**Dual-arm strawberry harvesting robot: product brief**

**Who needs it and why**
- Greenhouse growers of strawberries on raised rows cannot find enough pickers.
- They want a self-driving cart with two arms that finds ripe fruit, cuts it off by the stem and lays it in a basket.

**Volume and cost**
- 10 robots a year.
- Build cost up to €20,000 each, and at most €2,000 of tooling for the whole series.

**Picking**
- Fingertips of either arm reach 350 mm beyond either long side, at 700 mm above the floor.
- Each arm carries 1.5 kg at its tool mount, on top of its hand, at full stretch.
- One hand cuts the stem and keeps hold of it; the other takes fruit up to 60 mm wide.

**Cart**
- Passes an 800 mm aisle with its arms stowed.
- At most 1350 mm long, 1200 mm high and 80 kg.
- Drives at 0.4 m/s or more on flat concrete or planks.
- 24 V supply; runs 4 hours on a charge at a mean draw of 250 W.

**People nearby**
- Emergency stops to ISO 13850, within reach from the side and from the end.
- Stops when it touches someone ahead or behind, by devices to ISO 13856-3.

**Environment**
- Up to 40 °C, damp air, dripping water, wet floors.

**Must fit**
- Arms mount by four M5 screws on a 70 mm square, so that growers' trial arms can be swapped in.
- Carries the growers' round picking basket, 200 mm across and 60 mm high.

**Open**
- Layout, drives, processes and suppliers.

# The design

**1. The four load cases**

- *Stretched arm.* The cart is 625 mm across and the arms stand 380 mm behind its front panel, the farther of the two long ones. So 350 mm of reach beyond it asks for 730 mm from shoulder to fingertip. I take links of 285 and 252 mm and a 91 mm wrist: 628 mm to the tool mount and 769 mm to the fingertips. The payload alone asks 1.5 × 9.81 × 0.628 = 9.2 N m at the shoulder. With links and hand I estimate 27.0 N m.
- *Touching a person.* The cart weighs up to 80 kg and moves at 0.4 m/s.
- *Cutting.* I estimate 15 N for a stem and 7 N to squeeze the holding pads.
- *Energy.* 250 W × 4 h = 1000 Wh.

**2. A stepped cabinet, with the arms on its frame**

With one flat deck at 650 mm, the basket's rim would stand at 710 mm, level with the shoulders at 704 mm, and every fruit would have to be lifted over it. So the basket gets a lower deck at 505 mm.

The arms could be bolted to the deck sheet. But 27 N m over a 70 mm bolt square is 390 N up on one side and down on the other, and 2 mm sheet would flex under it. Each arm stands on a 10 mm plate across two frame rails, 69 mm below the deck. The deck carries no arm load and slides in round the arms through open slots.

**3. No tooling in frame and covers**

A welded cabinet needs a jig, and bent panels need matching bends. Twenty sawn lengths of 30 mm slotted profile and flat 2 mm panels need neither. Printed caps cover the corners, and their screws hold the panels. €2,000 of tooling also rules out castings and moulded shells, so arm parts are milled or turned and covers are printed.

**4. One drive design in two sizes**

Fourteen drives dominate the cost. Strain-wave gears would have less backlash, but cost more fourteen times over. I choose planetary sets with 12 arcmin; at 628 mm that is 2.2 mm, and a camera on the wrist guides the last move.

The large motor gives 0.6 N m. At 90 % efficiency the shoulder needs at least 27.0 / (0.6 × 0.9) = 50:1. Two stages give 51:1.

| Axis | Needs | Rated / peak |
|---|---|---|
| J1 base | acceleration only | 27.5 / 42 N m |
| J2 shoulder | 27.0 N m | 27.5 / 42 N m |
| J3 elbow | less than J2, on a shorter lever | 27.5 / 42 N m |
| J4, J5 wrist | payload 1.5 × 9.81 × 0.091 + hand 1.1 × 9.81 × 0.2 = 3.5 N m, plus J6's drive | 5.6 / 16 N m |
| J6 roll | little, as the load lies near its axis | 5.6 / 16 N m |
| Gripper | 30 N a finger | 43 / 50 N |

A crossed roller bearing in each output takes tilt and thrust.

**5. Forks at shoulder, elbow and wrist pitch**

An arm hung on one side of each drive would load a single bearing with every sideways push. A fork adds an idler bearing on the drive's rear cap; at J2 and J3 the two bearings are 51 mm apart. The upper arm is two 5 mm aluminium plates, closed to a box by ribs and 1.5 mm sheets. The forearm is a milled spine under printed shells.

The supply and bus lead runs through the hollow idler stubs of J2 and J3, coiled there like a clock spring. At the other joints it loops outside. Limited travel (±154° at J1, ±120° at J6) avoids slip rings.

**6. A hand that cuts, then holds**

A pinion drives two racks, so both fingers move equally, on one miniature rail. Its torque of 0.25 × 5 × 0.9 = 1.125 N m over two racks at 13 mm radius gives 43 N each.

Scissors would drop the fruit. Instead a blade passes over an anvil while rubber pads below pinch the stem. The edges meet with the fingers still 4.8 mm apart, which leaves travel to finish the cut. The grip is set to 30 N against the 22 N needed. The other hand has plain fingers that open 70 mm.

**7. Wheels and stopping**

Two 140 mm hub motors at one end steer by speed difference, and two castors carry the other. Four fixed wheels would scrub in every turn.

The wheel brakes give 2 × 8 / 0.07 = 229 N. If the tyres grip, an 80 kg cart stops in 0.5 × 80 × 0.4² / 229 = 28 mm, after 20 mm of reaction: 48 mm. Wet planks take more. The bumpers leave 90 mm after they trip, hence their 150 mm depth.

**8. Supply and service**

A 25.6 V, 50 Ah battery (1280 Wh) slides out through a rear hatch. Two contactors in series cut the arms and the wheel driver. The leads that loop outside plug into the closed drives, so they are changed without opening one.

**Making, at ten a year**
- Turned 6061: drive housings, caps, motor plates, feet. Output flanges and rotor hubs are 7075.
- Milled 6061: brackets, spines, upper arm plates, finger carriers, wheel blocks. Set-ups are few where all features face two sides.
- Laser-cut: 5052 panels, 6061 mounting plates, stainless blade, anvil and jaws. Panels stay flat.
- Printed: ASA or PETG covers, fingers, caps, camera brackets and the stop post, with layers along the load in fingers and brackets.
- 42CrMo4: rotor shafts turned; racks and pinions with cut, hardened teeth.
- Bought: motors, gear sets, bearings, rails, cameras, battery, computer, safety devices, hub motors, castors.

**Assembly**
1. Build each drive; screw its board into the rear cap, plug in the motor and close it. J1's housing, foot and foot plate go together with flange sealant.
2. Fit running gear, battery and electrics to the floor plate.
3. Slide the nuts into the profiles and build the frame round it; add arm plates and mast.
4. Bolt down each arm's foot on flange sealant and build the arm on it, out to the gripper's drive. Plug in the wrist leads, then add gripper plate, camera and fingers.
5. Close the ends and the rear, slide in the upper deck, fit the other panels, caps and bumpers, screw down the stop post on flange sealant, and set the basket down.

**Check against the brief**
- Volume: met; no process here needs more than ten sets a year.
- Cost and tooling: not costed; both have to be before release, against €20,000 a robot and €2,000 for the series. Planetary gears, one drive design, sawn profile, flat panels and prints serve it. The rubber boots and stub bushes need moulds of their own, which eat into the tooling money.
- Aisle: met, 711 of 800 mm, from folded elbow to front keys.
- Length and height: met, 1212 of 1350 mm over the bumpers and 1091 of 1200 mm at the mast.
- Mass: to be weighed; I estimate 67 to 74 kg. The arm brakes asked for below come on top.
- Reach: met, 389 mm with the bare fingers, which are the shorter.
- Payload: to be tested. J2 has only 0.5 N m in hand; with the load at the fingertips, 141 mm further out, it would lack 1.6 N m. At 40 °C I estimate its bridge chip at 122 °C against a limit of 125 °C.
- Fruit width: met, 70 mm; 65 mm between blade and anvil.
- Cutting and holding the stem: to be tested. So is finding ripe fruit: cameras and computer are drawn, but the software isn't part of the model.
- Speed: just met, 0.4 m/s, the limit set below.
- 24 V and four hours: the voltage is met. The run time is to be tested. A battery of 40 Ah, with 1024 Wh when new, would leave almost nothing for ageing; one of 50 Ah, worn to 80 %, still gives 1024 Wh. I take it a quarter longer, 238 mm, and 2 kg heavier, 11 kg; it grows toward the hatch, where there is room.
- Emergency stops: missed, as two lack their yellow background; the rest is to be tested. They sit on the rear side and one end, at 600 mm, the lowest height that ISO 13850 allows; from the other end one reaches 80 mm round the corner. Neither is within reach from the front side, whose panel ends at 505 mm, so a third stands there on an 80 mm post, facing up, with its head at 605 to 624 mm. Its post is yellow, as the standard asks of the background, but the other two sit on black panels and each need a yellow plate behind them.
- Stop on touch: missed at the folded elbows; the bumpers are to be tested. At 0.5 m/s on wet planks I estimate 89 of the 90 mm, and more when the castors lead, as braking then takes load off the driven wheels: with a fifth less grip, my estimate, 64 / 0.8 + 25 = 105 mm. So the wheel driver is limited to 0.4 m/s, which even then gives 64 × 0.8² / 0.8 + 20 = 71 mm. The bumpers span all 625 mm, as 574 mm, enough for the wheel tracks, would leave about 25 mm bare at each corner. The folded elbows still stand 70 mm out past them on the rear side, where no touch stops the cart: they need a stowed pose that keeps them within the bumpers' width, or guards that trip as the bumpers do.
- Damp and drips: missed. Outputs are sealed. Flange sealant closes the joints of the arm feet, where water would creep in to the controller boards, and the seat of the stop post; under an arm it is renewed when the arm is swapped. But the deck's slots stand open. They need covers of slit sheet rubber, which let the leads slide as J1 turns and come off before the deck does. How the slits stay shut round the leads over all of J1's ±154° has to be worked out, and tried under dripping water. The hub motors, lidar and bumpers, low over wet floors, and the cameras, stop buttons, key switches and charging socket are specified without a water rating and need one.
- Heat: not shown. J2's chip is counted above; how warm the computer, converter and battery get at 40 °C outside, with one 80 mm fan, has to be worked out.
- Arm mount and basket: met, with four M5 threads on a 70 mm square, and a lower deck 300 mm deep for the 200 mm basket. To swap an arm, the upper deck slides out first, as the 84 mm foot plate doesn't pass its 80 mm slot. The basket rests loose.
- Flat floors: to be tested on planks. The cart cannot run on heating-pipe rails.
- Holding the arms after a stop: missed. They have no holding brakes, which saves mass and money. Without drive power their windings are shorted, and a stretched, laden arm sinks at an estimated 18° a second. J2 and J3 must get spring-applied brakes; J3's adds to J2's load, so J2's torque and chip heat have to be worked out again.

**What the model still lacks**

The model that follows has neither the arm brakes nor the slot covers asked for above, nor a cure for the elbows, nor the yellow plates, nor the water ratings. All hold up its release.

design.py (build123d, millimetres) builds the pieces and their assembly, and ends with product, the parts list, where each made piece names the folder of its shop programs. Its other words: bodies: what moves as one, the first standing still; joins: how the copies of a body hold; joints: a tree, each at 0 in the pose drawn; stops: copies that meet at the end of a range; couples: gears, screws, belts and cables; rolls: how it runs on the floor; cables: drawn only; order: each copy with the way it comes from, and how far; show: about six seconds of the product at work; along: threaded on before the wire is fixed; prop: only held or worked on; bends: pressed aside as the other moves; yearly: how many are made in a year; spec: the ratings, loads, sizes and flows of such a product; drives: what moves each axis; tools: tool points with their payload; tolerances: datums, sizes and fits that matter, by piece. Part 1 of 5:

FILE: design.py
"""Dual-arm strawberry harvesting robot: two six-axis arms, a camera mast and a basket on a stepped, driven cabinet."""

import functools
import math
from types import SimpleNamespace

from build123d import *


# ---------------------------------------------------------------- cabinet
REAR, FRONT, END = -325, 300, 450  # outer faces; the riser's face is x = 0
DECK, LOW_DECK, SKIRT = 650, 505, 123  # heights above the floor
PANEL, EDGE_BREAK = 2, 0.3  # the cut edges that a hand meets are broken on both faces
PROFILE, SLOT, SLOT_LIP, SLOT_WIDE, CORE, CORE_BORE = 30, 8.2, 2.2, 16.5, 12, 6.8  # 30 series profile, slot 8
CUBE_WALL = 3.5
INSET = PANEL + PROFILE / 2  # from a panel's outer face to the middle of the profile behind it
POST_X = {"rear": REAR + INSET, "mid": -INSET, "front": FRONT - INSET}
POST_Y = END - INSET
RAIL_Z = {"top": DECK - INSET, "low": LOW_DECK - INSET, "bottom": SKIRT + INSET, "arm": 556}
STEP_RAIL_X = 60
CAP_LEG, CAP_WIDE, CAP_WALL, CAP_SCREW = 70, 28, 3, 61
STEP_CAP_LEG, STEP_CAP_SCREW = 43, 35
ARM_X, ARM_Y = -80, 290
WELL_WIDE, WELL_BACK = 80, -138
MAST_X, MAST, MAST_WALL, MAST_CORNER, MAST_TOP = -183, 30, 3, 2, 1088
MAST_SLOT, MAST_SLOT_BACK, MAST_FOOT = 34, -205, 50
MAST_PLAY = 0.4  # of the foot in the raw tube; the cross screws draw the tube's front wall against it
MAST_FOOT_SCREWS, MAST_BRACKET_SCREWS = (22, 40), (9, 24)  # above the foot, below the top
BEAM_PLATE, BEAM_WIDE, BEAM_SCREWS = 10, 100, 70  # plates under arms and mast
BEAM_TOP = RAIL_Z["arm"] + PROFILE / 2 + BEAM_PLATE
FLOOR_PLATE, FLOOR_Z = 6, RAIL_Z["bottom"] + PROFILE / 2
FLOOR_TOP = FLOOR_Z + FLOOR_PLATE
FLOOR_SCREW_Y = (-330, -160, 160, 330)  # none lies in the battery's way out
MIDDLE = (REAR + FRONT) / 2
WHEEL_Y = -340  # two hub motors at one end and two castors at the other, so that all four stay on a plank floor
CASTORS = [(MIDDLE + x, -WHEEL_Y) for x in (-220, 220)]
WHEEL_D, WHEEL_WIDE, TRACK, AXLE, AXLE_FLAT = 140, 44, 500, 14, 6
WHEEL_BLOCK, WHEEL_BLOCK_WIDE, WHEEL_BLOCK_SCREWS, WHEEL_GAP = 25, 60, 40, 4
KEY_Y, KEY_Z, KEY_HOLE, KEY_DEEP = 27, 268, 12.2, 26
STOP_HOLE, STOP_Z, STOP_Y, STOP_X = 22.3, 600, -370, -160  # a stop button for each end, at the height of ISO 13850: on the rear panel's near corner and on the far end
STOP_POST, STOP_POST_AT, STOP_POST_WALL = (70, 40, 80), (273, 90), 4  # lifts a third one, for the front side, to that height; it stands on the lower deck
STOP_POST_BACK, STOP_POST_EAR, STOP_POST_LEAD = -12, 28, (235, 85)  # its middle and its screws, from the button's axis; where its lead passes the deck
FAN_AT, VENT_AT = (250, 300), (-250, 300)  # on the rear panel
FILTER, FILTER_FOOT = (96, 14), 2  # a louvred hood with a filter mat over each
BUMPER, BUMPER_Z, BUMPER_THREAD = (FRONT - REAR, 60, 150), 55, 8  # a switching foam bumper at each end, across the whole cart and under the lidar's beam
HANGER, HANGER_WIDE, HANGER_X, HANGER_SCREWS = 6, 60, 200, 36
LIDAR, LIDAR_AT = (56, 56, 60), (MIDDLE, 330)  # hangs under the floor plate, and looks along the aisle under the panels
HATCH, HATCH_Z, HATCH_LAP, CLINCH_HOLE = (300, 270), 295, 20, 5.4  # its sill lies below the floor plate's top, so that the battery slides out
CHARGE_AT, CHARGE_THREAD = (-230, 420), 20  # GX20 socket
ISOLATOR_AT, ISOLATOR, ISOLATOR_THREAD, ISOLATOR_STUDS = (-320, 420), (44, 32), 22, (22, 12)  # on the rear panel; its studs' pitch and height
BASKET_AT, BASKET_D, BASKET_BASE, BASKET_HIGH = (152, -130), 196, 148, 60
BATTERY, BATTERY_AT, BATTERY_HANDLE = (238, 260, 150), (-84, 0), (40, 110, 22)  # electrics
BATTERY_STOP, BATTERY_STOP_HOLES = (80, 16), 56
STRAP, STRAP_WIDE, STRAP_EAR, STRAP_BEND, STRAP_Y, STRAP_HOLES = 2, 60, 26, 2, 90, (8, 18)  # holes: from the ear's end, from the middle
UNITS = {"Computer": ((140, 110, 70), [(-190, 205)], 9), "Converter": ((74, 74, 32), [(-40, 220)], 2), "Wheel driver": ((95, 110, 32), [(-52, -280)], 5),
         "Fuse box": ((80, 44, 32), [(-228, -240)], 5), "Safety controller": ((140, 100, 45), [(98, -295)], 9), "Contactor": ((61, 85, 107), [(130, -110), (225, -110)], 4),
         "Brake resistor": ((48, 66, 26), [(235, 225)], 2)}  # size, places, sockets
UNIT_EAR, UNIT_EAR_THICK, SOCKET, SOCKET_PITCH, SOCKET_Z = 14, 3, (11, 6, 9), 15, 14
POWER_BOARD, POWER_AT, POWER_HOLES, POWER_POSTS = (110, 130), (140, 120), [(x, y) for x in (-50, 50) for y in (-60, 15, 60)], 10
DRIP_COVER, DRIP_POSTS, DRIP_POST, DRIP_STUD = (140, 160, 2), 124, 40, 8  # a roof over the power board
TERMINALS = {"battery": (8, -56, 270), "near arm": (-47, -30, 180), "wheels": (-47, 0, 180), "far arm": (-47, 30, 180), "converter": (-12, 57, 90), "fan": (12, 57, 90),
             "main key": (47, 30, 0), "safety": (47, 0, 0), "contactors": (-14, -56, 270), "brake": (-30, 57, 90)}  # on the power board: place, and the way that the mouth faces
POLES, POLE_D, POLE_HIGH, POLE_PITCH = [(-50, -100), (50, -100)], 16, 12, 9.5  # on the battery; in the board's heavy terminals
GROMMET, GROMMET_BORE, GROMMETS = 16, 10, [(MIDDLE + x, WHEEL_Y + 90) for x in (-140, 200)]
SENSOR_GROMMETS = [(90, -385), (90, 385)]
BOOT_WALL, BOOT_FIT, BOOT_SPOUT = 1.5, 0.5, Pos(0, 0, POLE_HIGH - 5) * Rot(0, 0, 135) * Rot(0, 90, 0)  # stretched over the battery's posts
BAR_CAMERA, BAR_CAMERA_AT, BAR_CAMERA_TILT, BAR_CAMERA_HOLES = (100, 25, 25), (-123, 1024), 35, 45
TILT_AT, TILT_LUG, TILT_EYE = (-152, 1046), 10, 9

# ---------------------------------------------------------------- joint modules
PROUD, LIP, BEARING_WIDE, NIP = 1, 3.5, 5, 0.15  # the housing's seat is NIP shorter than the bearing, so that the screws clamp its outer ring
INNER_NIP = 0.05  # the flange's spigot is faced so much shorter than its inner ring measures, within 0.01: the planet carrier clamps the ring, and then seats on the spigot
GEAR_FRONT = LIP + BEARING_WIDE
CARRIER_PCD, CARRIER_DISC, CARRIER_BORED, DRIVE_PIN = 14, 3, 3.2, 4
GEAR_MODULE, GEAR_LIP, STAGE_DISC, STAGE_GAP = 0.4, 1.2, 1.5, 0.2
SUN_SHANK, SUN_SHANK_LONG = 4.5, 9  # the sun's teeth are cut on a shank of their own
CLAMP_THREAD = 13  # where a ring gear's axial threads end, from their screws' heads
GEAR_SCREW, GEAR_RIM, RUN_OUT, TIP_ROOM = 6, 1.1, 0.5, 0.3  # its radial screws; under each, from the teeth's roots outward: solid rim, the thread's run-out, spare thread
MOTOR_PLATE, PLATE_BOSS, PLATE_LIP, COLLAR, COLLAR_WIDE, NECK, HUB_SEAT, HUB_WEB = 2, 20, 1, 9.5, 1.5, 7.5, 6, 4
SPIGOT, SCREW_RING, LEDGE, LEDGE_BORE, CAP_FLOOR = 7.5, 3.4, 4.8, 30, 1.5
BOARD_D, BOARD, BOARD_HOLES, BUS_PLUG, INLET_X = 42, 1.6, 35, 18, 8
PHASE_PLUG, SENSOR_PLUG, PLUG_PITCH, PLUG_HIGH, SENSOR_LEAD = (19.5, 60), (17, 246), 2, 2, 0.8  # the sockets of the motor and of its thermistor: radius, angle
BRIDGE, HEAT_PAD, HEAT_PAD_OFF = (-3.4, 8.6), (8, 5, 1.5), (-1.1, 0.6)  # the board's bridge chip; in J2 and J3, which bear the arm's weight, a thermal pad lies under it
MAGNET_D, MAGNET_HIGH, MAGNET_BACK = 6, 2.5, 0.2
NOTCH, PORT_Z, BUS_LEAD, SUNK = 7.2, 5, 3.5, 0.2  # a port's height, and its lead's, from the housing's rear end
BUS_NOTCH, PHASE_NOTCH = 14, 8  # in a cap's spigot, in front of the board's sockets; the housing's port is as wide, and passes the plug
PORT_PLATE, PORT_PLATE_Z = (17, 13.5, 1.6), 10.3
ZERO_MARK, ZERO_MARK_BACK = 1.5, 4  # a dimple on each side of J1, J4, J5 and J6
CLOSE, SLIP, BOND, CAP_PLAY = 0.02, 0.04, 0.05, 0.03  # play; a cap's spigot is turned g6, in an H7 bore
HUB_FIT, SEAT_FIT, SUN_FIT, BUSH_FIT = 0.035, 0.01, 0.02, 0.1  # interference; the hub's seat is turned js6 and the sun's shank ground, each for an H7 bore; a ball bearing's seat is N7
JOURNAL_PLAY = 0.01  # the rotor's shaft slides into its bearings; the sun's shank then swells it by as much
STUB_PLAY = 0.01  # the idler bearings float on their stubs, g6, so that a fork comes apart by hand
RING_PLATE = 4


def module_size(**s):
    """A module's sizes, with the depths that follow from them; its stages, from the output back, are (sun's teeth, planets, face width)."""
    s = SimpleNamespace(**s)
    s.ratio = round(math.prod(1 + s.ring_teeth / sun for sun, _, _ in s.stages))
    s.gear_back = GEAR_FRONT + s.gear_long
    s.gear_floor = GEAR_MODULE * (s.ring_teeth / 2 + 1.25) + GEAR_RIM  # the radius at which the ring gear's radial holes end
    s.gear_screw_head = s.gear_floor + RUN_OUT + TIP_ROOM + GEAR_SCREW
    s.stack_front = s.gear_back + MOTOR_PLATE + 1 + s.overhang
    s.cap_front = s.stack_front + s.stack + s.overhang + 1
    s.long = s.cap_front + SPIGOT
    s.hub_back = s.cap_front + MAGNET_BACK - MAGNET_HIGH
    s.rotor_front, s.rotor_back = s.stack_front - s.overhang + 2, s.cap_front - 3
    s.head, s.seal, s.cap = s.bearing_bore + 3, s.bearing - 3, s.stator + 1
    s.half = (s.long - PROUD + RING_PLATE) / 2  # half the width of a cross drum with its ring plate
    s.face = s.half - RING_PLATE + PROUD  # its output face, from the arm's middle plane
    return s


# The large motor gives 0.115 N m an ampere of crest and needs 23 V at J2's top speed; the driver's 8 A (5.7 r.m.s.) sets its peak. The small one gives 0.16.
# Within its rating, J2 holds the stretched arm with the gripper and the full payload.
# The gears are case-hardened: the large set's flanks bear 1140 MPa at rated torque and 1410 at the peak, the small set's 1290 at the peak.
LARGE = module_size(name="large", gearing="large", ring_teeth=112, stages=((24, 4, 5.5), (14, 3, 2.2)), ports=(0,), plate_angles=(0,), cap_angles=range(45, 360, 90),
                    d=63, bearing_bore=35, bearing=46, out_pcd=27, out_count=6, mount_pcd=55, gear=54, gear_bore=42, gear_long=13, gear_screw_at=18,
                    stator=56, stack=14, overhang=3.5, air_gap=41, rotor_bore=32, cap_bore=50, torque=0.6, peak=0.92, ohms=0.5, lead=1.5, copper=0.5)
SMALL = module_size(name="small", gearing="small", ring_teeth=96, stages=((24, 4, 3), (24, 3, 1.7)), ports=(0, 180), plate_angles=(-10, 10), cap_angles=range(30, 360, 60),
                    d=56, bearing_bore=30, bearing=41, out_pcd=23, out_count=4, mount_pcd=47, gear=49, gear_bore=37, gear_long=10, gear_screw_at=13.5,
                    stator=50, stack=8, overhang=4, air_gap=35, rotor_bore=26, cap_bore=44, torque=0.25, peak=0.7, ohms=2.4, lead=1.1, copper=0.25)
GRIP = module_size(**vars(SMALL) | dict(gearing="gripper", stages=((24, 3, 6.6),), peak=0.29))  # 43 N at each finger; the driver limits it to 50 N
GEAR_EFFICIENCY = 0.9
BALL_BEARINGS = {"685": (5, 11, 5), "688": (8, 16, 5), "6803": (17, 26, 5)}
IDLER_FLANGE = (28, 1)  # F6803

# ---------------------------------------------------------------- arm; links are drawn from the side: x ahead, y up, z toward the near end of the cabinet
SHOULDER, UPPER_ARM, FOREARM, FOREARM_OFFSET, WRIST = 123, 285, 251, 22, 91
FOOT_PLATE, FOOT_THICK, FOOT_HOLES, FOOT_HIGH, FOOT_ROOM, FOOT_LEDGE = 80, 8, 70, 30, 56, 6
BASE_D, BASE_FLANGE, BASE_PCD = 74, 14, 65  # six M4 draw J1's housing down on its foot
SHOULDER_DROP = SHOULDER - FOOT_HIGH - LARGE.long
SADDLE_HALF, SADDLE_TOP, PILOT, CRADLE_PLAY = 22, 29, 0.5, 0.1
TAIL, TAIL_SCREWS, TAIL_BORED, TAIL_BEVEL = 8.5, [(-16, -34), (16, -34)], 2.6, 3.5  # ties the far end of J2's drum to its cradle
DOWEL, SHORT_DOWEL, DOWEL_IN = 10, 8, 4  # in the output flanges and the wrist yoke
DOWEL_SLIP, DOWEL_ZONE = DRIVE_PIN + CLOSE, 0.015  # pressed into plate or cheek, they slide into holes of this size and true position, so that all go in at once
REST, SHOULDER_REST, ELBOW_REST, REST_ROOT = (6, 7), 37, 17.5, 2.5  # the lugs on which the folded arm lies, and their levers
BEAM_TILT, CRANK, FOLD = 7, 12, 13  # the upper arm's beam falls to the rear, and its elbow is cranked up; the least angle between upper arm and forearm
ELBOW = (-UPPER_ARM * math.cos(math.radians(CRANK)), UPPER_ARM * math.sin(math.radians(CRANK)))
RUN_GAP, CHEEK = 0.5, 5
FORK = LARGE.half + RUN_GAP
BEAM_HIGH, BEAM_LOW, SHELL = 31, -4, 1.8
BEAM_MID = (BEAM_HIGH + BEAM_LOW) / 2
RIBS, RIB, RIB_SCREWS = (-72, -168), 8, 16
RIB_HIGH, RIB_WINDOW, RIB_SLOT = 24, (14, 22), 7
WEB, WEB_SCREWS = 1.5, 30  # sheets over and under the ribs close the upper arm to a box
CREASES, CREASE = [((-227, 46), (-208, -4)), ((-199, 34), (-180, -6)), ((-47, 34), (-47, -7))], (1.5, 0.3)
LABEL, LABEL_X, LABEL_THICK = (120, 27), -120, 1
COVER_HIGH, COVER_WALL, COVER_RING = {1: 6, -1: 10}, 1.6, (25.2, 26.8, 0.4)  # the far covers are deeper, for the coils of the lead
SHOULDER_COVER_SCREWS = [(17, -20), (-33, -1)]
ELBOW_COVER_SCREWS = [(-275, 21), (-244, 33)]
STUB_BORE, STUB_SEAT, STUB_BUSH, STUB_LEAD, STUB_SLANT = 13, 14, 3.5, 3.5, 40  # between bush and board the lead's cores have 4.7 to fan out in
CABLE_GROOVE, COIL, COIL_TIGHT = 3.5, 21.5, 15  # the lead is coiled twice round like a clock spring: tight with the arm folded, and out to r 24 at the end of travel
COUPLING, COUPLING_Z = (26, 5, 11), -14
PORT_ANGLE = {"J2": -135, "J3": 20, "J5": 90}
SPINE, SPINE_HIGH, SADDLE_R, SADDLE_ANGLES = 10, 27, 38, (-40, 50)
SPINE_ROOT, SADDLE_TAIL, SADDLE_SCREW = -20, 3, PORT_ANGLE["J3"] - 45  # angles; up to SADDLE_TAIL the saddle runs the drum's whole width
FOREARM_ROWS = [(0, -31, 31.5, 23), (20, -26, 34, 23), (32, -18, 35.5, 23), (50, -6, 38, 20), (68, 6, 38, 17), (156, 6, 38, 17)]  # x, bottom, top, half width
FOREARM_BEVEL, FOREARM_SCREWS, SPINE_SCREWS, SPINE_TENON = 7, (84, 134), 16, 1.5
FOREARM_RECESS, FOREARM_RECESS_DEEP = [(69, 14.5), (152, 14.5), (152, 29.5), (69, 29.5)], 0.3
STRIP, STRIP_X = (68, 11), 109
WRIST_BACK, COLLAR_LONG = 35, 11  # J4's output face behind the wrist centre
WRIST_FORK = SMALL.half + RUN_GAP
YOKE_BACK, YOKE_ROOM, CHEEK_R, CHEEK_BORED, CHEEK_DOWEL_IN = 30, 39, 24, 3, 3
CHEEK_SCREWS, CHEEK_DOWELS = {1: [(38, -8), (38, 8)], -1: [(38, -3.2), (38, 3.2)]}, [(35, -8.5), (35, 8.5)]  # the far cheek is dowelled
ADAPTER = 11
HAND = WRIST + ADAPTER + SMALL.long  # the gripper module's output face, from the wrist centre

# ---------------------------------------------------------------- gripper: x across, y up, z ahead of its module's output face
MODULE, PINION_TEETH, BACKLASH, PINION_WIDE, PINION_BORED = 1, 26, 0.2, 7.5, 2.7
PITCH_R = MODULE * PINION_TEETH / 2
STROKE = 35
HAND_PLATE, HAND_GROOVE, HAND_HIGH, HAND_WIDE, END_BLOCK, END_SCREW = 9, 3, 29, 79, 19, 12
RACK_BACK, RACK_ENDS, RACK_LOW, RACK_THICK, RACK_SCREWS, RACK_BORED = 20.5, (-42.5, 23.5), 3.3, 5.5, [(6, 17.8), (18, 17.8)], 2.6
RACK_REBATE, RACK_SEAT = 15, 7.8  # the carrier's foot stands in this rebate
RAIL_LONG, RAIL_WIDE, RAIL_HIGH, RAIL_WAIST, RAIL_PITCH, RAIL_SEAT = 149, 9, 6.5, 7.4, 20, 5.5  # miniature profile rail, size 9, tapped from below
RAIL_HOLES = [k * RAIL_PITCH for k in range(-3, 4)]
RAIL_SCREWS = [x for x in RAIL_HOLES if abs(x) > SMALL.d / 2]  # those beside the module
RAIL_LOW, RAIL_RELIEF, RAIL_PLAY = HAND_PLATE - 1, 7, 0.2  # it lies in a groove, and is pushed against the lower flank while its screws are tightened
CARRIAGE, CARRIAGE_BLOCK, CARRIAGE_GAP, CARRIAGE_X, CARRIAGE_HOLES, CARRIAGE_THREAD = (39.9, 20, 10), 29.9, 2, 20, (16, 15), 3  # the long kind: a cut asks 5 of its 18.6 N m
CARRIER_LOW = RAIL_LOW + CARRIAGE[2]
CARRIER, CARRIER_X, CARRIER_THICK, CARRIER_SUNK, CARRIER_SHOULDER = (31, 44), 16.5, 4, 1.7, 2
FINGER_LOW = CARRIER_LOW + CARRIER_THICK
FINGER_LONG, FINGER_BASE, FINGER_TIP, FINGER_ROOT, FINGER_END, FINGER_FOOT, FINGER_POCKET, WASHER = 62, 46, 20, 23, 5, 5.5, 7.4, 0.5
FINGER_SCREWS, SLEEVE_SCREWS = [(7.5, -12.5), (7.5, 12.5)], [(0, 60), (0, 77)]
SLEEVE_WIDE, SLEEVE_LOW, SLEEVE_PLAY, SLEEVE_KEY, JAW, JAW_SCREWS, INSERT = 17, -22, 0.2, 2.5, 3, [(13, 58.5), (13, 75.5)], 6
CUT = -2.4  # blade and anvil each stand so far past their finger's face, and pass each other; the sizes across the jaws run from this line
TANG, TANG_END, TIP_START, TIP_END, TIP_WALL, TIP_PLAY, TIP_COLLAR = (2.5, 7.5), 183, 118, 187, 1.2, 0.1, (9, 1)
PAD, PAD_LONG, PAD_BACK, PAD_HIGH = 4, 26, 4.5, 2.5  # the pads, 40 Shore A, are 1 apart as the blade gets through, and hold the stem below the cut
BLADE, BLADE_BEVEL, BLADE_ENDS, BLADE_HEEL, BLADE_SCREWS = 0.8, 20, (130, 180), 156, [(5, 135), (5, 149)]  # the anvil has the blade's outline
SHIM, SHIM_END, BLADE_SLOT = 1, 153, 1.5  # the shim lifts the blade into the slot between the anvil and its guard's roof
CUBE_CAMERA, CUBE_CAMERA_AT, CUBE_CAMERA_TILT, CUBE_CAMERA_HOLES = (42, 42, 23), (65, 17), 26, 20
CAMERA_SEAM = 4
BRACKET, BRACKET_WIDE, BRACKET_SCREWS = 4, 30, [(-8, 25.2), (8, 25.2)]

CLAMP = (18, 14.5, 5.5)  # J4's thicker port plate, in which the lead turns forward
USB_LEAD, CLIP, CLIP_EYE = 4, 10, 4  # clips for the wrist camera's lead
CLIPS = {"cheek": (24, 10), "plate": (-192, BEAM_MID), "cover": (-10, 4)}
WRIST_CLIP = (124, 10)  # a spare one on J5's drum: angle, place along the drum

ARMS = {"near": SimpleNamespace(y=-ARM_Y, lift=0, unfold=0, bend=28, open=2), "far": SimpleNamespace(y=ARM_Y, lift=2, unfold=2, bend=31, open=32)}

# ---------------------------------------------------------------- features
PITCH = {2: 0.4, 2.5: 0.45, 3: 0.5, 4: 0.7, 5: 0.8, 6: 1, 8: 1.25}
TAP_DRILL = {2: 1.6, 2.5: 2.05, 3: 2.5, 4: 3.3, 5: 4.2, 6: 5, 8: 6.8}
CLEAR = {2: 2.4, 2.5: 2.9, 3: 3.4, 4: 4.5, 5: 5.5, 6: 6.6, 8: 9}
HEAD = {2: 3.8, 2.5: 4.5, 3: 5.5, 4: 7, 5: 8.5, 6: 10, 8: 13}
KEY = {2: 1.5, 2.5: 2, 3: 2.5, 4: 3, 5: 4, 6: 5, 8: 6}
SINK, POINT = 2.24, 0.3  # a countersunk head across, a drill's point deep, in diameters
REAM_ROOM = 0.6  # a blind hole is drilled so much deeper than it is reamed
LOW = (Align.CENTER, Align.CENTER, Align.MIN)
TOP = (Align.CENTER, Align.CENTER, Align.MAX)
FLIP, ALONG = Rot(180, 0, 0), Rot(0, 90, 0)


def polar(r, angle):
    return r * math.cos(math.radians(angle)), r * math.sin(math.radians(angle))


def facing(at, way, x=None):
    """A place whose z axis points the given way."""
    return Plane(at, x_dir=x, z_dir=way).location


def circle_of(pcd, count, start, z, centre=(0, 0), down=False):
    """Places on a bolt circle."""
    return [Pos(*centre) * Pos(*polar(pcd / 2, start + 360 * k / count), z) * (FLIP if down else Pos()) for k in range(count)]


def radial(r, z, angles=(45, 135, 225, 315)):
    """Places round a drum, facing outward."""
    return [Rot(0, 0, a) * Pos(r, 0, z) * ALONG for a in angles]


def half_section(*corners):
    """The half section of a turned piece from corners (r, z) or (r, z, chamfer)."""
    points = []
    for before, here, after in zip(corners[-1:] + corners[:-1], corners, corners[1:] + corners[:1]):
        at = Vector(*here[:2])
        points += [at + (Vector(*n[:2]) - at).normalized() * here[2] for n in (before, after)] if len(here) > 2 else [at]
    return Plane.XZ * Face(Wire.make_polygon(points))


def contour(*circles):
    """The face inside a line drawn anticlockwise round circles (x, y, r); r is negative at a hollow and 0 at a sharp corner."""
    runs, edges = [], []
    for (ax, ay, ar), (bx, by, br) in zip(circles, circles[1:] + circles[:1]):
        heading = math.degrees(math.atan2(by - ay, bx - ax) - math.asin((br - ar) / math.hypot(bx - ax, by - ay)))
        runs.append((heading, Vector(ax, ay) + Vector(polar(ar, heading - 90)), Vector(bx, by) + Vector(polar(br, heading - 90))))
    for (x, y, r), (come, _, start), (go, end, onward) in zip(circles, runs[-1:] + runs[:-1], runs):
        turn = (go - come) % 360 if r > 0 else -((come - go) % 360)
        if r:
            edges.append(Edge.make_three_point_arc(start, Vector(x, y) + Vector(polar(r, come + turn / 2 - 90)), end))
        edges.append(Edge.make_line(end, onward))
    return Face(Wire(edges))


def drill(part, places, d, depth, through=True, tap=0, thread=0, sink=0, bore=0, bore_depth=0, ream=False):
    """Cuts a hole at each place, along its -z, and enters it in the piece's hole table."""
    mouth = (tap or d) / 2
    if sink:
        side = [(sink / 2 + 0.5, 0.5), (mouth, mouth - sink / 2)]
    elif bore:
        side = [(bore / 2, 0.5), (bore / 2, -bore_depth), (mouth, -bore_depth)]
    else:
        side = [(mouth, 0.5)]
    if through:
        side += [(mouth, -depth - 0.5), (0, -depth - 0.5)]
    elif ream:
        side += [(mouth, -depth), (mouth - 0.1, -depth), (mouth - 0.1, -depth - REAM_ROOM), (0, -depth - REAM_ROOM - 0.18 * d)]
    else:
        side += [(mouth, -thread), (d / 2, -thread)] * bool(tap) + [(d / 2, -depth), (0, -depth - POINT * d)]
    cutter = Solid.revolve(half_section((0, 0.5), *side), 360, Axis.Z)
    if not hasattr(part, "holes"):
        part.holes, part.undrilled = [], part.part
    part.holes += [SimpleNamespace(place=p, d=d, depth=depth, through=through, tap=tap, thread=thread, sink=sink, bore=bore, bore_depth=bore_depth, ream=ream) for p in places]
    add([p * cutter for p in places], mode=Mode.SUBTRACT)


def tapped(part, places, m, depth, through=False):
    drill(part, places, TAP_DRILL[m], depth if through else depth + 2 * PITCH[m], through, tap=m, thread=depth)


def cleared(part, places, m, depth, sunk=False, bored=0):
    drill(part, places, CLEAR[m], depth, sink=SINK * m * sunk, bore=(HEAD[m] + 0.5) * bool(bored), bore_depth=bored)


def dowelled(part, places, depth=DOWEL_IN, d=DRIVE_PIN):
    drill(part, places, d, depth + 0.3, through=False, ream=True)


def marked(part, places):
    drill(part, places, ZERO_MARK, 0.3, through=False)


def done(part):
    """The finished piece, with its hole table and its shape before drilling."""
    piece = part.part
    piece.holes, piece.undrilled = getattr(part, "holes", []), getattr(part, "undrilled", piece)
    return piece


# ================================================================ castor, stop button and fan, as sold
CASTOR_D = 125  # wheel diameter
CASTOR_W = 37  # tread width
CASTOR_H = 155  # total height, floor to plate top
CASTOR_PL = 100  # plate length
CASTOR_PW = 85  # plate width
CASTOR_PT = 3  # plate thickness
CASTOR_HX = 80  # bolt holes apart, along the plate's length
CASTOR_HY = 60  # bolt holes apart, along its width
CASTOR_HOLE = 9  # bolt hole
CASTOR_OFF = 38  # axle behind the swivel axis
CASTOR_HUB = 44  # hub length, between the fork's legs
CASTOR_AXLE = 10  # axle bolt
CASTOR_T = 3  # fork sheet thickness
CASTOR_RACE = 64  # diameter of the swivel bearing
CASTOR_RH = 11  # height of the swivel bearing


def make_castor_plate():
    with BuildPart() as plate:
        with Locations((0, 0, -CASTOR_PT / 2)):
            Box(CASTOR_PL, CASTOR_PW, CASTOR_PT)
        fillet(plate.edges().filter_by(Axis.Z), 2.5 * CASTOR_PT)
        with GridLocations(CASTOR_HX, CASTOR_HY, 2, 2):
            Hole(CASTOR_HOLE / 2)
        with Locations((0, 0, -CASTOR_PT)):  # upper ball race
            Cone(0.36 * CASTOR_RACE, 0.46 * CASTOR_RACE, 0.45 * CASTOR_RH, rotation=(180, 0, 0), align=(Align.CENTER, Align.CENTER, Align.MIN))
        floor = CASTOR_PT + CASTOR_RH + CASTOR_T
        with Locations((0, 0, -floor / 2 - 0.2)):  # king pin, riveted under the fork
            Cylinder(CASTOR_AXLE / 2 + 1, floor + 0.4 - CASTOR_PT)
        with Locations((0, 0, -floor - 0.2)):
            Cone(0.8 * CASTOR_AXLE + 1, 0.6 * CASTOR_AXLE, 0.3 * CASTOR_AXLE, rotation=(180, 0, 0), align=(Align.CENTER, Align.CENTER, Align.MIN))
        Cylinder(0.8 * CASTOR_AXLE, CASTOR_PT, mode=Mode.SUBTRACT)  # the pin's head lies sunk in the plate
    return plate.part


def make_castor_fork():
    top, axle = -CASTOR_PT - CASTOR_RH, CASTOR_D / 2 - CASTOR_H
    with BuildPart() as fork:
        with BuildSketch(Plane.YZ):  # bent sheet: a crown and two legs
            with Locations((0, top - CASTOR_H)):
                RectangleRounded(CASTOR_HUB + 2 * CASTOR_T, 2 * CASTOR_H, 2.5 * CASTOR_T)
                RectangleRounded(CASTOR_HUB, 2 * CASTOR_H - 2 * CASTOR_T, 1.5 * CASTOR_T, mode=Mode.SUBTRACT)
        extrude(amount=2 * CASTOR_D, both=True)
        with BuildSketch(Plane.XZ):  # outline from the side
            with Locations((-CASTOR_OFF, axle)):
                Circle(1.3 * CASTOR_AXLE)
            with Locations((0, top - CASTOR_RH / 2)):
                Rectangle(CASTOR_RACE, CASTOR_RH)
            make_hull()
        extrude(amount=CASTOR_D, both=True, mode=Mode.INTERSECT)
        with Locations((0, 0, top)):  # lower ball race
            Cone(CASTOR_RACE / 2, 0.46 * CASTOR_RACE, 0.5 * CASTOR_RH, align=(Align.CENTER, Align.CENTER, Align.MIN))
        with Locations((0, 0, top)):
            Cylinder(CASTOR_AXLE / 2 + 1.1, 3 * CASTOR_RH, mode=Mode.SUBTRACT)
        with Locations(Location((-CASTOR_OFF, 0, axle), (90, 0, 0))):
            Cylinder(CASTOR_AXLE / 2, CASTOR_HUB + 2 * CASTOR_T + 1.6 * CASTOR_AXLE)
        for side in (-1, 1):  # bolt head and nut
            with BuildSketch(Plane((-CASTOR_OFF, side * (CASTOR_HUB / 2 + CASTOR_T), axle), (1, 0, 0), (0, side, 0))):
                RegularPolygon(0.8 * CASTOR_AXLE, 6, major_radius=False)
            extrude(amount=0.65 * CASTOR_AXLE)
    return fork.part


def make_castor_wheel():
    with BuildPart() as wheel:
        with Locations(Location((-CASTOR_OFF, 0, CASTOR_D / 2 - CASTOR_H), (90, 0, 0))):
            Cylinder(CASTOR_D / 2, CASTOR_W)
        fillet(wheel.edges().filter_by(GeomType.CIRCLE), 0.16 * CASTOR_W)
        for side in (-1, 1):
            with Locations(Location((-CASTOR_OFF, side * CASTOR_W / 2, CASTOR_D / 2 - CASTOR_H), (90, 0, 0))):
                Cylinder(0.38 * CASTOR_D, 0.06 * CASTOR_W, mode=Mode.SUBTRACT)  # the rim lies in from the tread
                Cylinder(0.33 * CASTOR_D, 0.6 * CASTOR_W, mode=Mode.SUBTRACT)
        with Locations(Location((-CASTOR_OFF, 0, CASTOR_D / 2 - CASTOR_H), (90, 0, 0))):
            Cylinder(0.9 * CASTOR_AXLE + 2, CASTOR_HUB - 0.4)
            Cylinder(CASTOR_AXLE / 2 + 0.1, 2 * CASTOR_HUB, mode=Mode.SUBTRACT)
    return wheel.part


STOP_D = 22  # threaded body in the hole
STOP_COLLAR = 29.5  # collar diameter
STOP_COLLAR_H = 11  # collar height
STOP_HEAD = 40  # mushroom head diameter
STOP_HEAD_H = 19  # head height
STOP_RISE = 39  # head's top above the panel, without a key
STOP_TRAVEL = 5  # travel to the latch
STOP_KEY_D = 0  # lock barrel in the head, 0 for twist release
STOP_PANEL = 2  # panel thickness that it is drawn for
STOP_MAX_PANEL = 5  # thickest panel
STOP_NUT = 29  # fixing ring diameter
STOP_NUT_H = 6  # fixing ring height
STOP_DEEP = 47  # depth behind the panel's front, without solder tabs
STOP_BLOCK_W = 10  # width of one contact block
STOP_BLOCK_L = 38  # length of the contact blocks
STOP_BLOCKS = 2  # contact blocks side by side
STOP_SCREW = 5.5  # head of a terminal screw, turned from behind (0: solder tabs)
STOP_TERM_W = 0  # solder tab's width (0: screw terminals)
STOP_TERM_T = 0  # solder tab's thickness
STOP_TERM_L = 0  # solder tab's length


def make_stop_body():
    with BuildPart() as body:
        Cylinder(STOP_COLLAR / 2, STOP_COLLAR_H, align=(Align.CENTER, Align.CENTER, Align.MIN))
        fillet(body.edges().group_by(Axis.Z)[-1], 1.2)
        Cylinder(STOP_D / 2, STOP_MAX_PANEL + STOP_NUT_H + 2, rotation=(180, 0, 0), align=(Align.CENTER, Align.CENTER, Align.MIN))
        with Locations((0, 0, STOP_COLLAR_H)):
            Cylinder(0.41 * STOP_D + 0.15, 2 * STOP_TRAVEL + 2, mode=Mode.SUBTRACT)  # the head's stem slides here
    return body.part


def make_stop_head():
    with BuildPart() as head:
        with Locations((0, 0, STOP_RISE - STOP_HEAD_H / 2)):
            Cylinder(STOP_HEAD / 2, STOP_HEAD_H)
        fillet(head.edges().group_by(Axis.Z)[-1], 0.5 * STOP_HEAD_H)
        fillet(head.edges().group_by(Axis.Z)[0], 1.5)
        with Locations((0, 0, STOP_COLLAR_H - 0.8)):
            Cylinder(0.41 * STOP_D, STOP_RISE - STOP_COLLAR_H - 2, align=(Align.CENTER, Align.CENTER, Align.MIN))
        if STOP_KEY_D:
            with Locations((0, 0, STOP_RISE - 1)):
                Cylinder(STOP_KEY_D / 2, 5, align=(Align.CENTER, Align.CENTER, Align.MIN))
            with Locations((0, 0, STOP_RISE + 4)):
                Box(2, 0.55 * STOP_KEY_D, 6, mode=Mode.SUBTRACT)  # keyway
        else:
            with BuildSketch(Plane.XY.offset(STOP_RISE)):  # arrows that show the way to turn
                for a in (0, 120, 240):
                    SlotArc(CenterArc((0, 0), 0.19 * STOP_HEAD, a, 60), 0.035 * STOP_HEAD)
                    with Locations(Location((0.19 * STOP_HEAD * math.cos(math.radians(a)), 0.19 * STOP_HEAD * math.sin(math.radians(a)), 0), (0, 0, a + 30))):
                        RegularPolygon(0.07 * STOP_HEAD, 3)
            extrude(amount=-0.7, mode=Mode.SUBTRACT)
    return head.part


def make_stop_nut():
    with BuildPart() as nut:
        with Locations((0, 0, -STOP_PANEL - STOP_NUT_H / 2)):
            Cylinder(STOP_NUT / 2, STOP_NUT_H)
            with PolarLocations(STOP_NUT / 2, 12):
                Cylinder(0.05 * STOP_NUT, STOP_NUT_H, mode=Mode.SUBTRACT)
            Cylinder(STOP_D / 2, STOP_NUT_H, mode=Mode.SUBTRACT)
    return nut.part


def make_stop_contacts():
    top = -STOP_MAX_PANEL - STOP_NUT_H - 2
    with BuildPart() as contacts:
        with Locations((0, 0, top - 3)):
            Box(STOP_COLLAR, STOP_COLLAR, 6)  # coupling on the body's end
        fillet(contacts.edges().filter_by(Axis.Z), 2)
        with Locations((0, 0, (top - 6 - STOP_DEEP) / 2)):
            with GridLocations(STOP_BLOCK_W, 0, STOP_BLOCKS, 1):
                Box(STOP_BLOCK_W - 0.3, STOP_BLOCK_L, STOP_DEEP + top - 6)
        if STOP_SCREW:
            with GridLocations(STOP_BLOCK_W, STOP_BLOCK_L, STOP_BLOCKS, 2):
                with Locations((0, 0, 8 - STOP_DEEP)):
                    Box(4.5, 12, 4.5, mode=Mode.SUBTRACT)  # the wire goes in at the block's end
            with GridLocations(STOP_BLOCK_W, STOP_BLOCK_L - 10, STOP_BLOCKS, 2):
                with Locations((0, 0, -STOP_DEEP)):
                    Cylinder(STOP_SCREW / 2 + 0.5, 6, mode=Mode.SUBTRACT)
                with Locations((0, 0, 2.2 - STOP_DEEP)):
                    Cylinder(STOP_SCREW / 2, 2.4)  # terminal screw, sunk
                with Locations((0, 0, 1 - STOP_DEEP)):
                    Box(STOP_SCREW, 1, 1.6, mode=Mode.SUBTRACT)
        else:
            with Locations((0, 0, -STOP_DEEP - STOP_TERM_L / 2)):
                with GridLocations(STOP_BLOCK_W, STOP_BLOCK_L - 1.6 * STOP_TERM_W, STOP_BLOCKS, 2):
                    Box(STOP_TERM_W, STOP_TERM_T, STOP_TERM_L)
    return contacts.part


FAN_S = 80  # side of the square frame
FAN_T = 25  # depth of the frame
FAN_P = 71.5  # pitch of the four screw holes
FAN_HOLE = 4.3  # screw hole
FAN_FL = 4  # thickness of each of the two flanges
FAN_BORE = 76.4  # air duct's inner diameter
FAN_HUB = 35  # rotor hub's diameter
FAN_BLADES = 7  # blades
FAN_ARMS = 4  # struts that hold the motor
FAN_ARM = 3  # depth of the struts
FAN_WIRE = 1.4  # lead's outer diameter


def make_fan_frame():
    with BuildPart() as frame:
        with BuildSketch(Plane.XY, Plane.XY.offset(FAN_T - FAN_FL)):
            RectangleRounded(FAN_S, FAN_S, (FAN_S - FAN_P) * 0.42)
        extrude(amount=FAN_FL)
        with Locations((0, 0, FAN_T / 2)):
            Cylinder(FAN_S / 2 - 0.2, FAN_T)
            Cylinder(FAN_BORE / 2, FAN_T, mode=Mode.SUBTRACT)
        with Locations((0, 0, FAN_ARM / 2)):
            Cylinder(FAN_HUB / 2, FAN_ARM)  # motor's base, with the circuit board inside
        reach = (FAN_BORE + 1 - FAN_HUB) / 2 + 1
        for k in range(FAN_ARMS):
            with Locations(Location((0, 0, 0), (0, 0, 360 / FAN_ARMS * k - 90)) * Location((FAN_HUB / 2 - 1 + reach / 2, 0, FAN_ARM / 2))):
                Box(reach, 2 * FAN_WIRE + 1.4, FAN_ARM)
        with Locations(*[(x, y, FAN_T / 2) for x in (-FAN_P / 2, FAN_P / 2) for y in (-FAN_P / 2, FAN_P / 2)]):
            Cylinder(FAN_HOLE / 2, FAN_T, mode=Mode.SUBTRACT)
        with Locations((0, -FAN_HUB / 2 + 1 - FAN_S / 2, FAN_WIRE / 2)):
            Box(2 * FAN_WIRE + 0.1, FAN_S, FAN_WIRE + 0.1, mode=Mode.SUBTRACT)  # the leads' channel, out through the flange
    return frame.part


def make_fan_rotor():
    low, high = FAN_ARM + 0.4, FAN_T - 0.5
    tall, tip = high - low - 0.8, FAN_BORE / 2 - 0.012 * FAN_S - 0.1
    with BuildPart() as blade:
        for r, lean in ((FAN_HUB / 2 - 0.6, 48), (tip + 2, 28)):
            c, s = math.cos(math.radians(lean)), math.sin(math.radians(lean))
            half = tall / s / 2 * 0.94
            with BuildSketch(Plane((r, 0, (low + high) / 2), (0, c, s), (1, 0, 0))):
                with BuildLine():
                    ThreePointArc((-half, 0), (0, half * 0.14 + 0.5 + FAN_S / 150), (half, 0))
                    ThreePointArc((half, 0), (0, half * 0.14), (-half, 0))
                make_face()
        loft()
        with Locations((0, 0, (low + high) / 2)):
            Cylinder(tip, high - low, mode=Mode.INTERSECT)
    with BuildPart() as rotor:
        with Locations((0, 0, (low + high) / 2)):
            Cylinder(FAN_HUB / 2, high - low)
        fillet(rotor.edges().group_by(Axis.Z)[-1], FAN_HUB * 0.04)
        for k in range(FAN_BLADES):
            add(blade.part.rotate(Axis.Z, 360 / FAN_BLADES * k))
    return rotor.part


# ================================================================ joint modules
def output_holes(s, z=0, centre=(0, 0), down=False):
    return circle_of(s.out_pcd, s.out_count, 180 / s.out_count, z, centre, down)


def mount_holes(s, z, turn=0, down=False):
    return circle_of(s.mount_pcd, 4, 45 + turn, z, down=down)


def gear_screws(s):
    return radial(s.gear_screw_head, -s.gear_screw_at)


def clamp_screws(s):
    """These draw the ring gear up against the bearing's outer ring."""
    return circle_of(s.bearing + 4, 4, 0, -PROUD - SUNK)


def cap_screws(s):
    return radial(s.d / 2 - SUNK, -s.cap_front - SCREW_RING, s.cap_angles)


def port_plate_screws(s, r):
    return radial(r, PORT_PLATE_Z - s.long, s.plate_angles)


def base_screws(z):
    return circle_of(BASE_PCD, 6, 30, z, down=True)


def board_holes(z, down=False):
    return circle_of(BOARD_HOLES, 2, 90, z, down=down)


def pin_holes(z, centre=(0, 0), down=False):
    return circle_of(CARRIER_PCD, 3, 60, z, centre, down)


def make_housing(s, base=False):
    """J1's has a flange at its rear end."""
    r, shoulder = s.d / 2, NIP - GEAR_FRONT
    rear = [(r, BASE_FLANGE - s.long), (BASE_D / 2, BASE_FLANGE - s.long, 1), (BASE_D / 2, -s.long, 0.3)] if base else [(r, -s.long, 0.3)]
    with BuildPart() as part:
        revolve(half_section((s.seal / 2, -PROUD, 0.3), (r, -PROUD, 0.5), *rear, (s.cap / 2, -s.long, 0.5), (s.cap / 2, -s.cap_front),
                             ((s.stator + BOND) / 2, -s.cap_front), ((s.stator + BOND) / 2, -s.stack_front), (s.gear / 2, -s.stack_front, 0.3), (s.gear / 2, shoulder),
                             (s.bearing / 2, shoulder, 0.3), (s.bearing / 2, -LIP), (s.seal / 2, -LIP)), Axis.Z)
        with Locations(*[Rot(0, 0, a) * Pos(r, 0, -s.long) for a in s.ports]):
            Box(12, BUS_NOTCH, NOTCH, align=LOW, mode=Mode.SUBTRACT)  # the ports
        cleared(part, clamp_screws(s), 2, -shoulder - PROUD - SUNK, sunk=True)
        drill(part, radial(r, -s.gear_screw_at), CLEAR[2.5], r - s.gear / 2, sink=SINK * 2.5 + 2 * (r - s.gear_screw_head))
        if base:
            tapped(part, base_screws(-s.long), 4, 11.2)
            tapped(part, port_plate_screws(s, BASE_D / 2), 2, 4)
            marked(part, radial(r, -ZERO_MARK_BACK, (180,)))
        else:
            tapped(part, mount_holes(s, -PROUD), 3, 5)
            cleared(part, cap_screws(s), 2.5, r - s.cap / 2, sunk=True)
            tapped(part, [Rot(0, 0, a) * p for a in s.ports for p in port_plate_screws(s, r)], 2, r - s.stator / 2, through=True)
        if s is SMALL:
            marked(part, radial(r, -ZERO_MARK_BACK, (0,)))
    return done(part)


def make_output_flange(s):
    long = GEAR_FRONT - INNER_NIP
    with BuildPart() as part:
        revolve(half_section((0, 0), (s.head / 2, 0, 0.3), (s.head / 2, -LIP), (s.bearing_bore / 2, -LIP), (s.bearing_bore / 2, -long, 0.5), (0, -long)), Axis.Z)
        tapped(part, output_holes(s), 3, long, through=True)
        cleared(part, circle_of(CARRIER_PCD, 3, 0, 0), 2.5, long, bored=CARRIER_BORED)
        drill(part, pin_holes(0), DOWEL_SLIP, long, ream=True)
        if s is SMALL:
            dowelled(part, [Pos()])  # centres the gripper's pinion
    return done(part)

def make_motor_plate(s):
    _, d, wide = BALL_BEARINGS["688"]
    rim, back, seat, lip = (s.gear - BOND) / 2, -PLATE_LIP - 2 * wide, (d - SEAT_FIT) / 2, d / 2 - 0.75
    with BuildPart() as part:
        revolve(half_section((lip, 0), (rim, 0, 0.3), (rim, -MOTOR_PLATE), (PLATE_BOSS / 2, -MOTOR_PLATE), (PLATE_BOSS / 2, back, 0.5),
                             (seat, back, 0.3), (seat, -PLATE_LIP), (lip, -PLATE_LIP)), Axis.Z)
    return done(part)


def stage_front(s, k):
    """Where the planets of a stage begin; stage 0 drives the output."""
    return -GEAR_FRONT - CARRIER_DISC - STAGE_GAP - k * (s.stages[0][2] + STAGE_DISC + 2 * STAGE_GAP)


def make_rotor_shaft(s):
    """The sun's shank is pressed into one end, and the hub onto the other."""
    bore, _, wide = BALL_BEARINGS["688"]
    journal, end = (bore - JOURNAL_PLAY) / 2, (HUB_SEAT + HUB_FIT) / 2
    collar, web = -s.gear_back - PLATE_LIP - 2 * wide, -s.hub_back + HUB_WEB
    with BuildPart() as part:
        revolve(half_section((0, -s.gear_back), (journal, -s.gear_back, 0.3), (journal, collar), (COLLAR / 2, collar), (COLLAR / 2, collar - COLLAR_WIDE), (NECK / 2, collar - COLLAR_WIDE),
                             (NECK / 2, web), (end, web), (end, -s.hub_back, 0.3), (0, -s.hub_back)), Axis.Z)
        drill(part, [Pos(0, 0, -s.gear_back)], SUN_SHANK, SUN_SHANK_LONG + TIP_ROOM, through=False, sink=SUN_SHANK + 0.6, ream=True)
    return done(part)


def make_rotor_hub(s):
    """The boss at its back centres the encoder's magnet."""
    r, web = (s.rotor_bore - BOND) / 2, -s.hub_back + HUB_WEB
    with BuildPart() as part:
        revolve(half_section((r - 1.5, -s.rotor_front), (r, -s.rotor_front, 0.3), (r, -s.rotor_back), (r + 1, -s.rotor_back), (r + 1, -s.hub_back),
                             (HUB_SEAT / 2 + 1.5, -s.hub_back), (HUB_SEAT / 2 + 1.5, -s.hub_back - 1), (HUB_SEAT / 2, -s.hub_back - 1), (HUB_SEAT / 2, web, 0.3), (r - 1.5, web)), Axis.Z)
    return done(part)


def cap_spigot(s):
    """The part that all rear caps share, from the ledge of the driver board round to the housing's end, which is z = 0."""
    return (LEDGE_BORE / 2, SPIGOT - LEDGE), (s.cap_bore / 2, SPIGOT - LEDGE), (s.cap_bore / 2, SPIGOT), ((s.cap - CAP_PLAY) / 2, SPIGOT, 0.3), ((s.cap - CAP_PLAY) / 2, 0)


def drill_cap(part, s, ports, board_depth=0, screwed=True):
    """Notches through which the plugs slide into the board from outside, and the threads for board and housing."""
    r = (s.cap - CAP_PLAY) / 2
    for angle, wide in [(a, BUS_NOTCH) for a in ports] + [(PHASE_PLUG[1], PHASE_NOTCH)]:
        add(Rot(0, 0, angle) * Pos(0, -wide / 2, SPIGOT - LEDGE) * Solid.make_box(s.d, wide, SPIGOT), mode=Mode.SUBTRACT)
    tapped(part, board_holes(SPIGOT - LEDGE), 2, board_depth or 3.5, through=bool(board_depth))
    if screwed:
        tapped(part, radial(r, SPIGOT - SCREW_RING, s.cap_angles), 2.5, r - s.cap_bore / 2, through=True)


def make_idler_cap_large():
    bore, _, wide = BALL_BEARINGS["6803"]
    bore, end = bore - STUB_PLAY, -RUN_GAP - wide
    with BuildPart() as part:
        revolve(half_section((STUB_BORE / 2, CAP_FLOOR, 0.5), (LEDGE_BORE / 2, CAP_FLOOR), *cap_spigot(LARGE), (bore / 2 + 1, 0), (bore / 2 + 1, -RUN_GAP), (bore / 2, -RUN_GAP),
                             (bore / 2, end, 0.3), (STUB_SEAT / 2, end, 0.3), (STUB_SEAT / 2, end + STUB_BUSH), (STUB_BORE / 2, end + STUB_BUSH)), Axis.Z)
        drill_cap(part, LARGE, (0,), SPIGOT - LEDGE)
    return done(part)


def make_idler_cap_small():
    bore, _, wide = BALL_BEARINGS["685"]
    bore -= STUB_PLAY
    with BuildPart() as part:
        revolve(half_section((0, CAP_FLOOR), (LEDGE_BORE / 2, CAP_FLOOR), *cap_spigot(SMALL), (bore / 2 + 0.8, 0), (bore / 2 + 0.8, -RUN_GAP), (bore / 2, -RUN_GAP),
                             (bore / 2, -RUN_GAP - wide, 0.2), (0, -RUN_GAP - wide)), Axis.Z)
        drill_cap(part, SMALL, (0, 180), SPIGOT - LEDGE)
        tapped(part, [Pos(0, 0, -RUN_GAP - wide) * FLIP], 3, wide + RUN_GAP + CAP_FLOOR, through=True)
    return done(part)


def make_foot():
    """J1's rear cap; the arm's controller board hangs inside it."""
    r, low = BASE_D / 2, FOOT_THICK - FOOT_HIGH
    with BuildPart() as part:
        revolve(half_section(*cap_spigot(LARGE), (r, 0, 0.3), (r, low, 0.5), (FOOT_ROOM / 2, low, 0.5), (FOOT_ROOM / 2, -FOOT_LEDGE), (LEDGE_BORE / 2, -FOOT_LEDGE)), Axis.Z)
        drill_cap(part, LARGE, (0,), SPIGOT - LEDGE + FOOT_LEDGE, screwed=False)
        cleared(part, base_screws(low), 4, -low)
    return done(part)


FLANGE_LONG = FOREARM - WRIST_BACK - SMALL.long - FOREARM_ROWS[-1][0]
FLANGE_FLOOR, FLANGE_CABLE, FLANGE_SLOT = SPINE_TENON + RING_PLATE - FLANGE_LONG, -9.5, (15, 5)


def make_forearm_flange():
    """J4's rear cap; the end of the forearm's spine is let into its back."""
    r, floor = SMALL.d / 2, FLANGE_FLOOR
    with BuildPart() as part:
        revolve(half_section((0, floor), (LEDGE_BORE / 2, floor), *cap_spigot(SMALL), (r, 0, 0.3), (r, -6), (r - 8, -FLANGE_LONG), (0, -FLANGE_LONG)), Axis.Z)
        with BuildSketch(Plane.XY.offset(-FLANGE_LONG)):
            SlotCenterToCenter(SPINE_HIGH, SPINE + CLOSE)
        extrude(amount=SPINE_TENON, mode=Mode.SUBTRACT)
        with BuildSketch(Plane.XY.offset(floor)), Locations((0, FLANGE_CABLE)):
            SlotOverall(*FLANGE_SLOT)  # passes the lead's plug
        extrude(amount=-FLANGE_LONG, mode=Mode.SUBTRACT)
        drill_cap(part, SMALL, (0,))
        cleared(part, circle_of(SPINE_SCREWS, 2, 0, floor), 4, RING_PLATE)
    return done(part)


YOKE_FRONT, YOKE_RUN_OUT, YOKE_DIMPLE, YOKE_DIMPLES = WRIST - SMALL.long, 0.3, 4, (35, 41.5)
SCALLOP_R, SCALLOP_AT, SCALLOP_DEEP, SCALLOP_ROOT = 17.5, (24, 24), 10, 3  # in the yoke's near corners, placed from the wrist centre; J5's leads lie in them at the ends of its travel
SCALLOPS = [(k * SCALLOP_AT[1], SCALLOP_AT[0] - YOKE_FRONT) for k in (1, -1)]
YOKE_DOWELS = [facing((-WRIST_FORK, y, x - YOKE_FRONT), (-1, 0, 0)) for x, y in CHEEK_DOWELS]


def make_wrist_yoke():
    """J6's rear cap, with a flat for each wrist cheek and a scallop for each of J5's leads."""
    r, back = SMALL.d / 2, YOKE_BACK - YOKE_FRONT
    with BuildPart() as scallop:
        Cylinder(SCALLOP_R, r, align=LOW)
        fillet(scallop.edges().sort_by(Axis.Z)[0], SCALLOP_ROOT)
    with BuildPart() as part:
        revolve(half_section((0, CAP_FLOOR), (LEDGE_BORE / 2, CAP_FLOOR), *cap_spigot(SMALL), (r, 0), (r, back, 1), (YOKE_ROOM / 2, back, 0.5), (YOKE_ROOM / 2, -1), (0, -1)), Axis.Z)
        with Locations((r, 0, YOKE_RUN_OUT), (-r, 0, YOKE_RUN_OUT)):
            Box(2 * (r - WRIST_FORK), SMALL.d, YOKE_RUN_OUT - back, align=TOP, mode=Mode.SUBTRACT)
        with Locations(*[Pos(WRIST_FORK - SCALLOP_DEEP, *at) * ALONG for at in SCALLOPS]):
            add(scallop.part, mode=Mode.SUBTRACT)
        drill_cap(part, SMALL, (0, 180), SPIGOT - LEDGE + 1)
        tapped(part, [facing((side * WRIST_FORK, y, x - YOKE_FRONT), (side, 0, 0)) for side in (1, -1) for x, y in CHEEK_SCREWS[side]], 3, 8, through=True)
        dowelled(part, YOKE_DOWELS, SHORT_DOWEL - CHEEK_DOWEL_IN, DOWEL_SLIP)
        drill(part, [facing((0, -r, x - YOKE_FRONT), (0, -1, 0)) for x in YOKE_DIMPLES], YOKE_DIMPLE, 1, through=False)  # the two pits in its top
    return done(part)


def make_tool_adapter():
    """The gripper module's rear cap, screwed to the tool flange."""
    r, floor, pilot = SMALL.d / 2, RING_PLATE - ADAPTER, (SMALL.head + BOND) / 2
    with BuildPart() as part:
        revolve(half_section((0, floor), (LEDGE_BORE / 2, floor), *cap_spigot(SMALL), (r, 0, 0.3), (r, -ADAPTER - PILOT, 0.5), (pilot, -ADAPTER - PILOT), (pilot, -ADAPTER), (0, -ADAPTER)), Axis.Z)
        drill_cap(part, SMALL, (0,))
        cleared(part, output_holes(SMALL, floor), 3, RING_PLATE)
        marked(part, radial(r, ZERO_MARK - ADAPTER, (0,)))
    return done(part)


def make_round_board():
    """The bare driver or controller board; its parts stand on +z."""
    with BuildPart() as part:
        Cylinder(BOARD_D / 2, BOARD, align=LOW)
        with Locations(*board_holes(0)):
            Cylinder(1.1, 2 * BOARD, mode=Mode.SUBTRACT)
    return part.part


def make_output_bearing(s, outer):
    """One ring of the crossed roller bearing; the rollers are a ridge on the inner ring."""
    p, mid = (s.bearing + s.bearing_bore) / 4, -LIP - BEARING_WIDE / 2
    with BuildPart() as part:
        if outer:
            revolve(half_section((p + 0.25, -LIP), (s.bearing / 2, -LIP, 0.2), (s.bearing / 2, -GEAR_FRONT, 0.2), (p + 0.25, -GEAR_FRONT), (p + 0.25, mid - 1.2), (p + 1.45, mid), (p + 0.25, mid + 1.2)), Axis.Z)
        else:
            revolve(half_section((s.bearing_bore / 2, -LIP, 0.2), (p - 0.25, -LIP), (p - 0.25, mid + 1.5), (p + 1.25, mid), (p - 0.25, mid - 1.5), (p - 0.25, -GEAR_FRONT), (s.bearing_bore / 2, -GEAR_FRONT, 0.2)), Axis.Z)
    return part.part


def make_ball_bearing(name, outer):
    bore, d, wide = BALL_BEARINGS[name]
    split = bore / 2 + 0.32 * (d - bore) / 2
    with BuildPart() as part:
        if outer:
            flange = [(d / 2, wide - IDLER_FLANGE[1]), (IDLER_FLANGE[0] / 2, wide - IDLER_FLANGE[1]), (IDLER_FLANGE[0] / 2, wide)] if name == "6803" else [(d / 2, wide, 0.2)]
            revolve(half_section((split + 0.1, 0), (d / 2, 0, 0.2), *flange, (split + 0.1, wide)), Axis.Z)
        else:
            revolve(half_section((bore / 2, 0), (split, 0), (split, wide), (bore / 2, wide)), Axis.Z)
    return part.part


def make_seal(s):
    with BuildPart() as part:
        revolve(half_section((s.head / 2, -1.8), (s.head / 2 + 1, -1.3), (s.seal / 2, -1.3), (s.seal / 2, -3.3), (s.seal / 2 - 1, -3.3), (s.seal / 2 - 1, -2.1), (s.head / 2, -2.4)), Axis.Z)
    return part.part


def make_ring_gear(s):
    """The lip at its front bears on the output bearing's outer ring. Its radial holes are flat-bottomed and thread-milled. The bore is the teeth's tip circle"""
    r, tips, lip = (s.gear - SLIP) / 2, GEAR_MODULE * (s.ring_teeth / 2 - 1), -GEAR_FRONT - GEAR_LIP
    with BuildPart() as part:
        revolve(half_section((s.gear_bore / 2, -GEAR_FRONT), (r, -GEAR_FRONT, 0.5), (r, -s.gear_back, 0.3), (tips, -s.gear_back), (tips, lip), (s.gear_bore / 2, lip)), Axis.Z)
        with Locations(*gear_screws(s)):
            Cylinder(1.25, GEAR_SCREW + TIP_ROOM, align=TOP, mode=Mode.SUBTRACT)
            Cylinder(TAP_DRILL[2.5] / 2, s.gear_screw_head - s.gear_floor, align=TOP, mode=Mode.SUBTRACT)
        with Locations(*clamp_screws(s)):
            Cylinder(1, CLAMP_THREAD, align=TOP, mode=Mode.SUBTRACT)
    return part.part


def planets(s, k):
    """The planets of a stage on their pins, without their teeth."""
    sun, count, wide = s.stages[k]
    with BuildPart() as part:
        with Locations(*circle_of(GEAR_MODULE * (s.ring_teeth + sun) / 2, count, 45, stage_front(s, k))):
            Cylinder(GEAR_MODULE * ((s.ring_teeth - sun) / 4 - 1.25), wide, align=TOP)
            Cylinder(2.5, STAGE_GAP, align=LOW)
    return part.part


def make_planet_carrier(s):
    """The output carrier with its drive pins and planets; its face bears on the output bearing's inner ring."""
    back = -GEAR_FRONT - CARRIER_DISC
    with BuildPart() as part:
        revolve(half_section((0, -GEAR_FRONT), (s.head / 2, -GEAR_FRONT), (s.head / 2, -GEAR_FRONT - 0.5), (s.gear_bore / 2 - 0.5, -GEAR_FRONT - 0.5), (s.gear_bore / 2 - 0.5, back), (0, back)), Axis.Z)
        with Locations(*pin_holes(-GEAR_FRONT)):
            Cylinder(DRIVE_PIN / 2, 4, align=LOW)
        add(planets(s, 0))
        with Locations(*circle_of(CARRIER_PCD, 3, 0, -GEAR_FRONT)):
            Cylinder(1.25, CARRIER_DISC, align=TOP, mode=Mode.SUBTRACT)
    return part.part
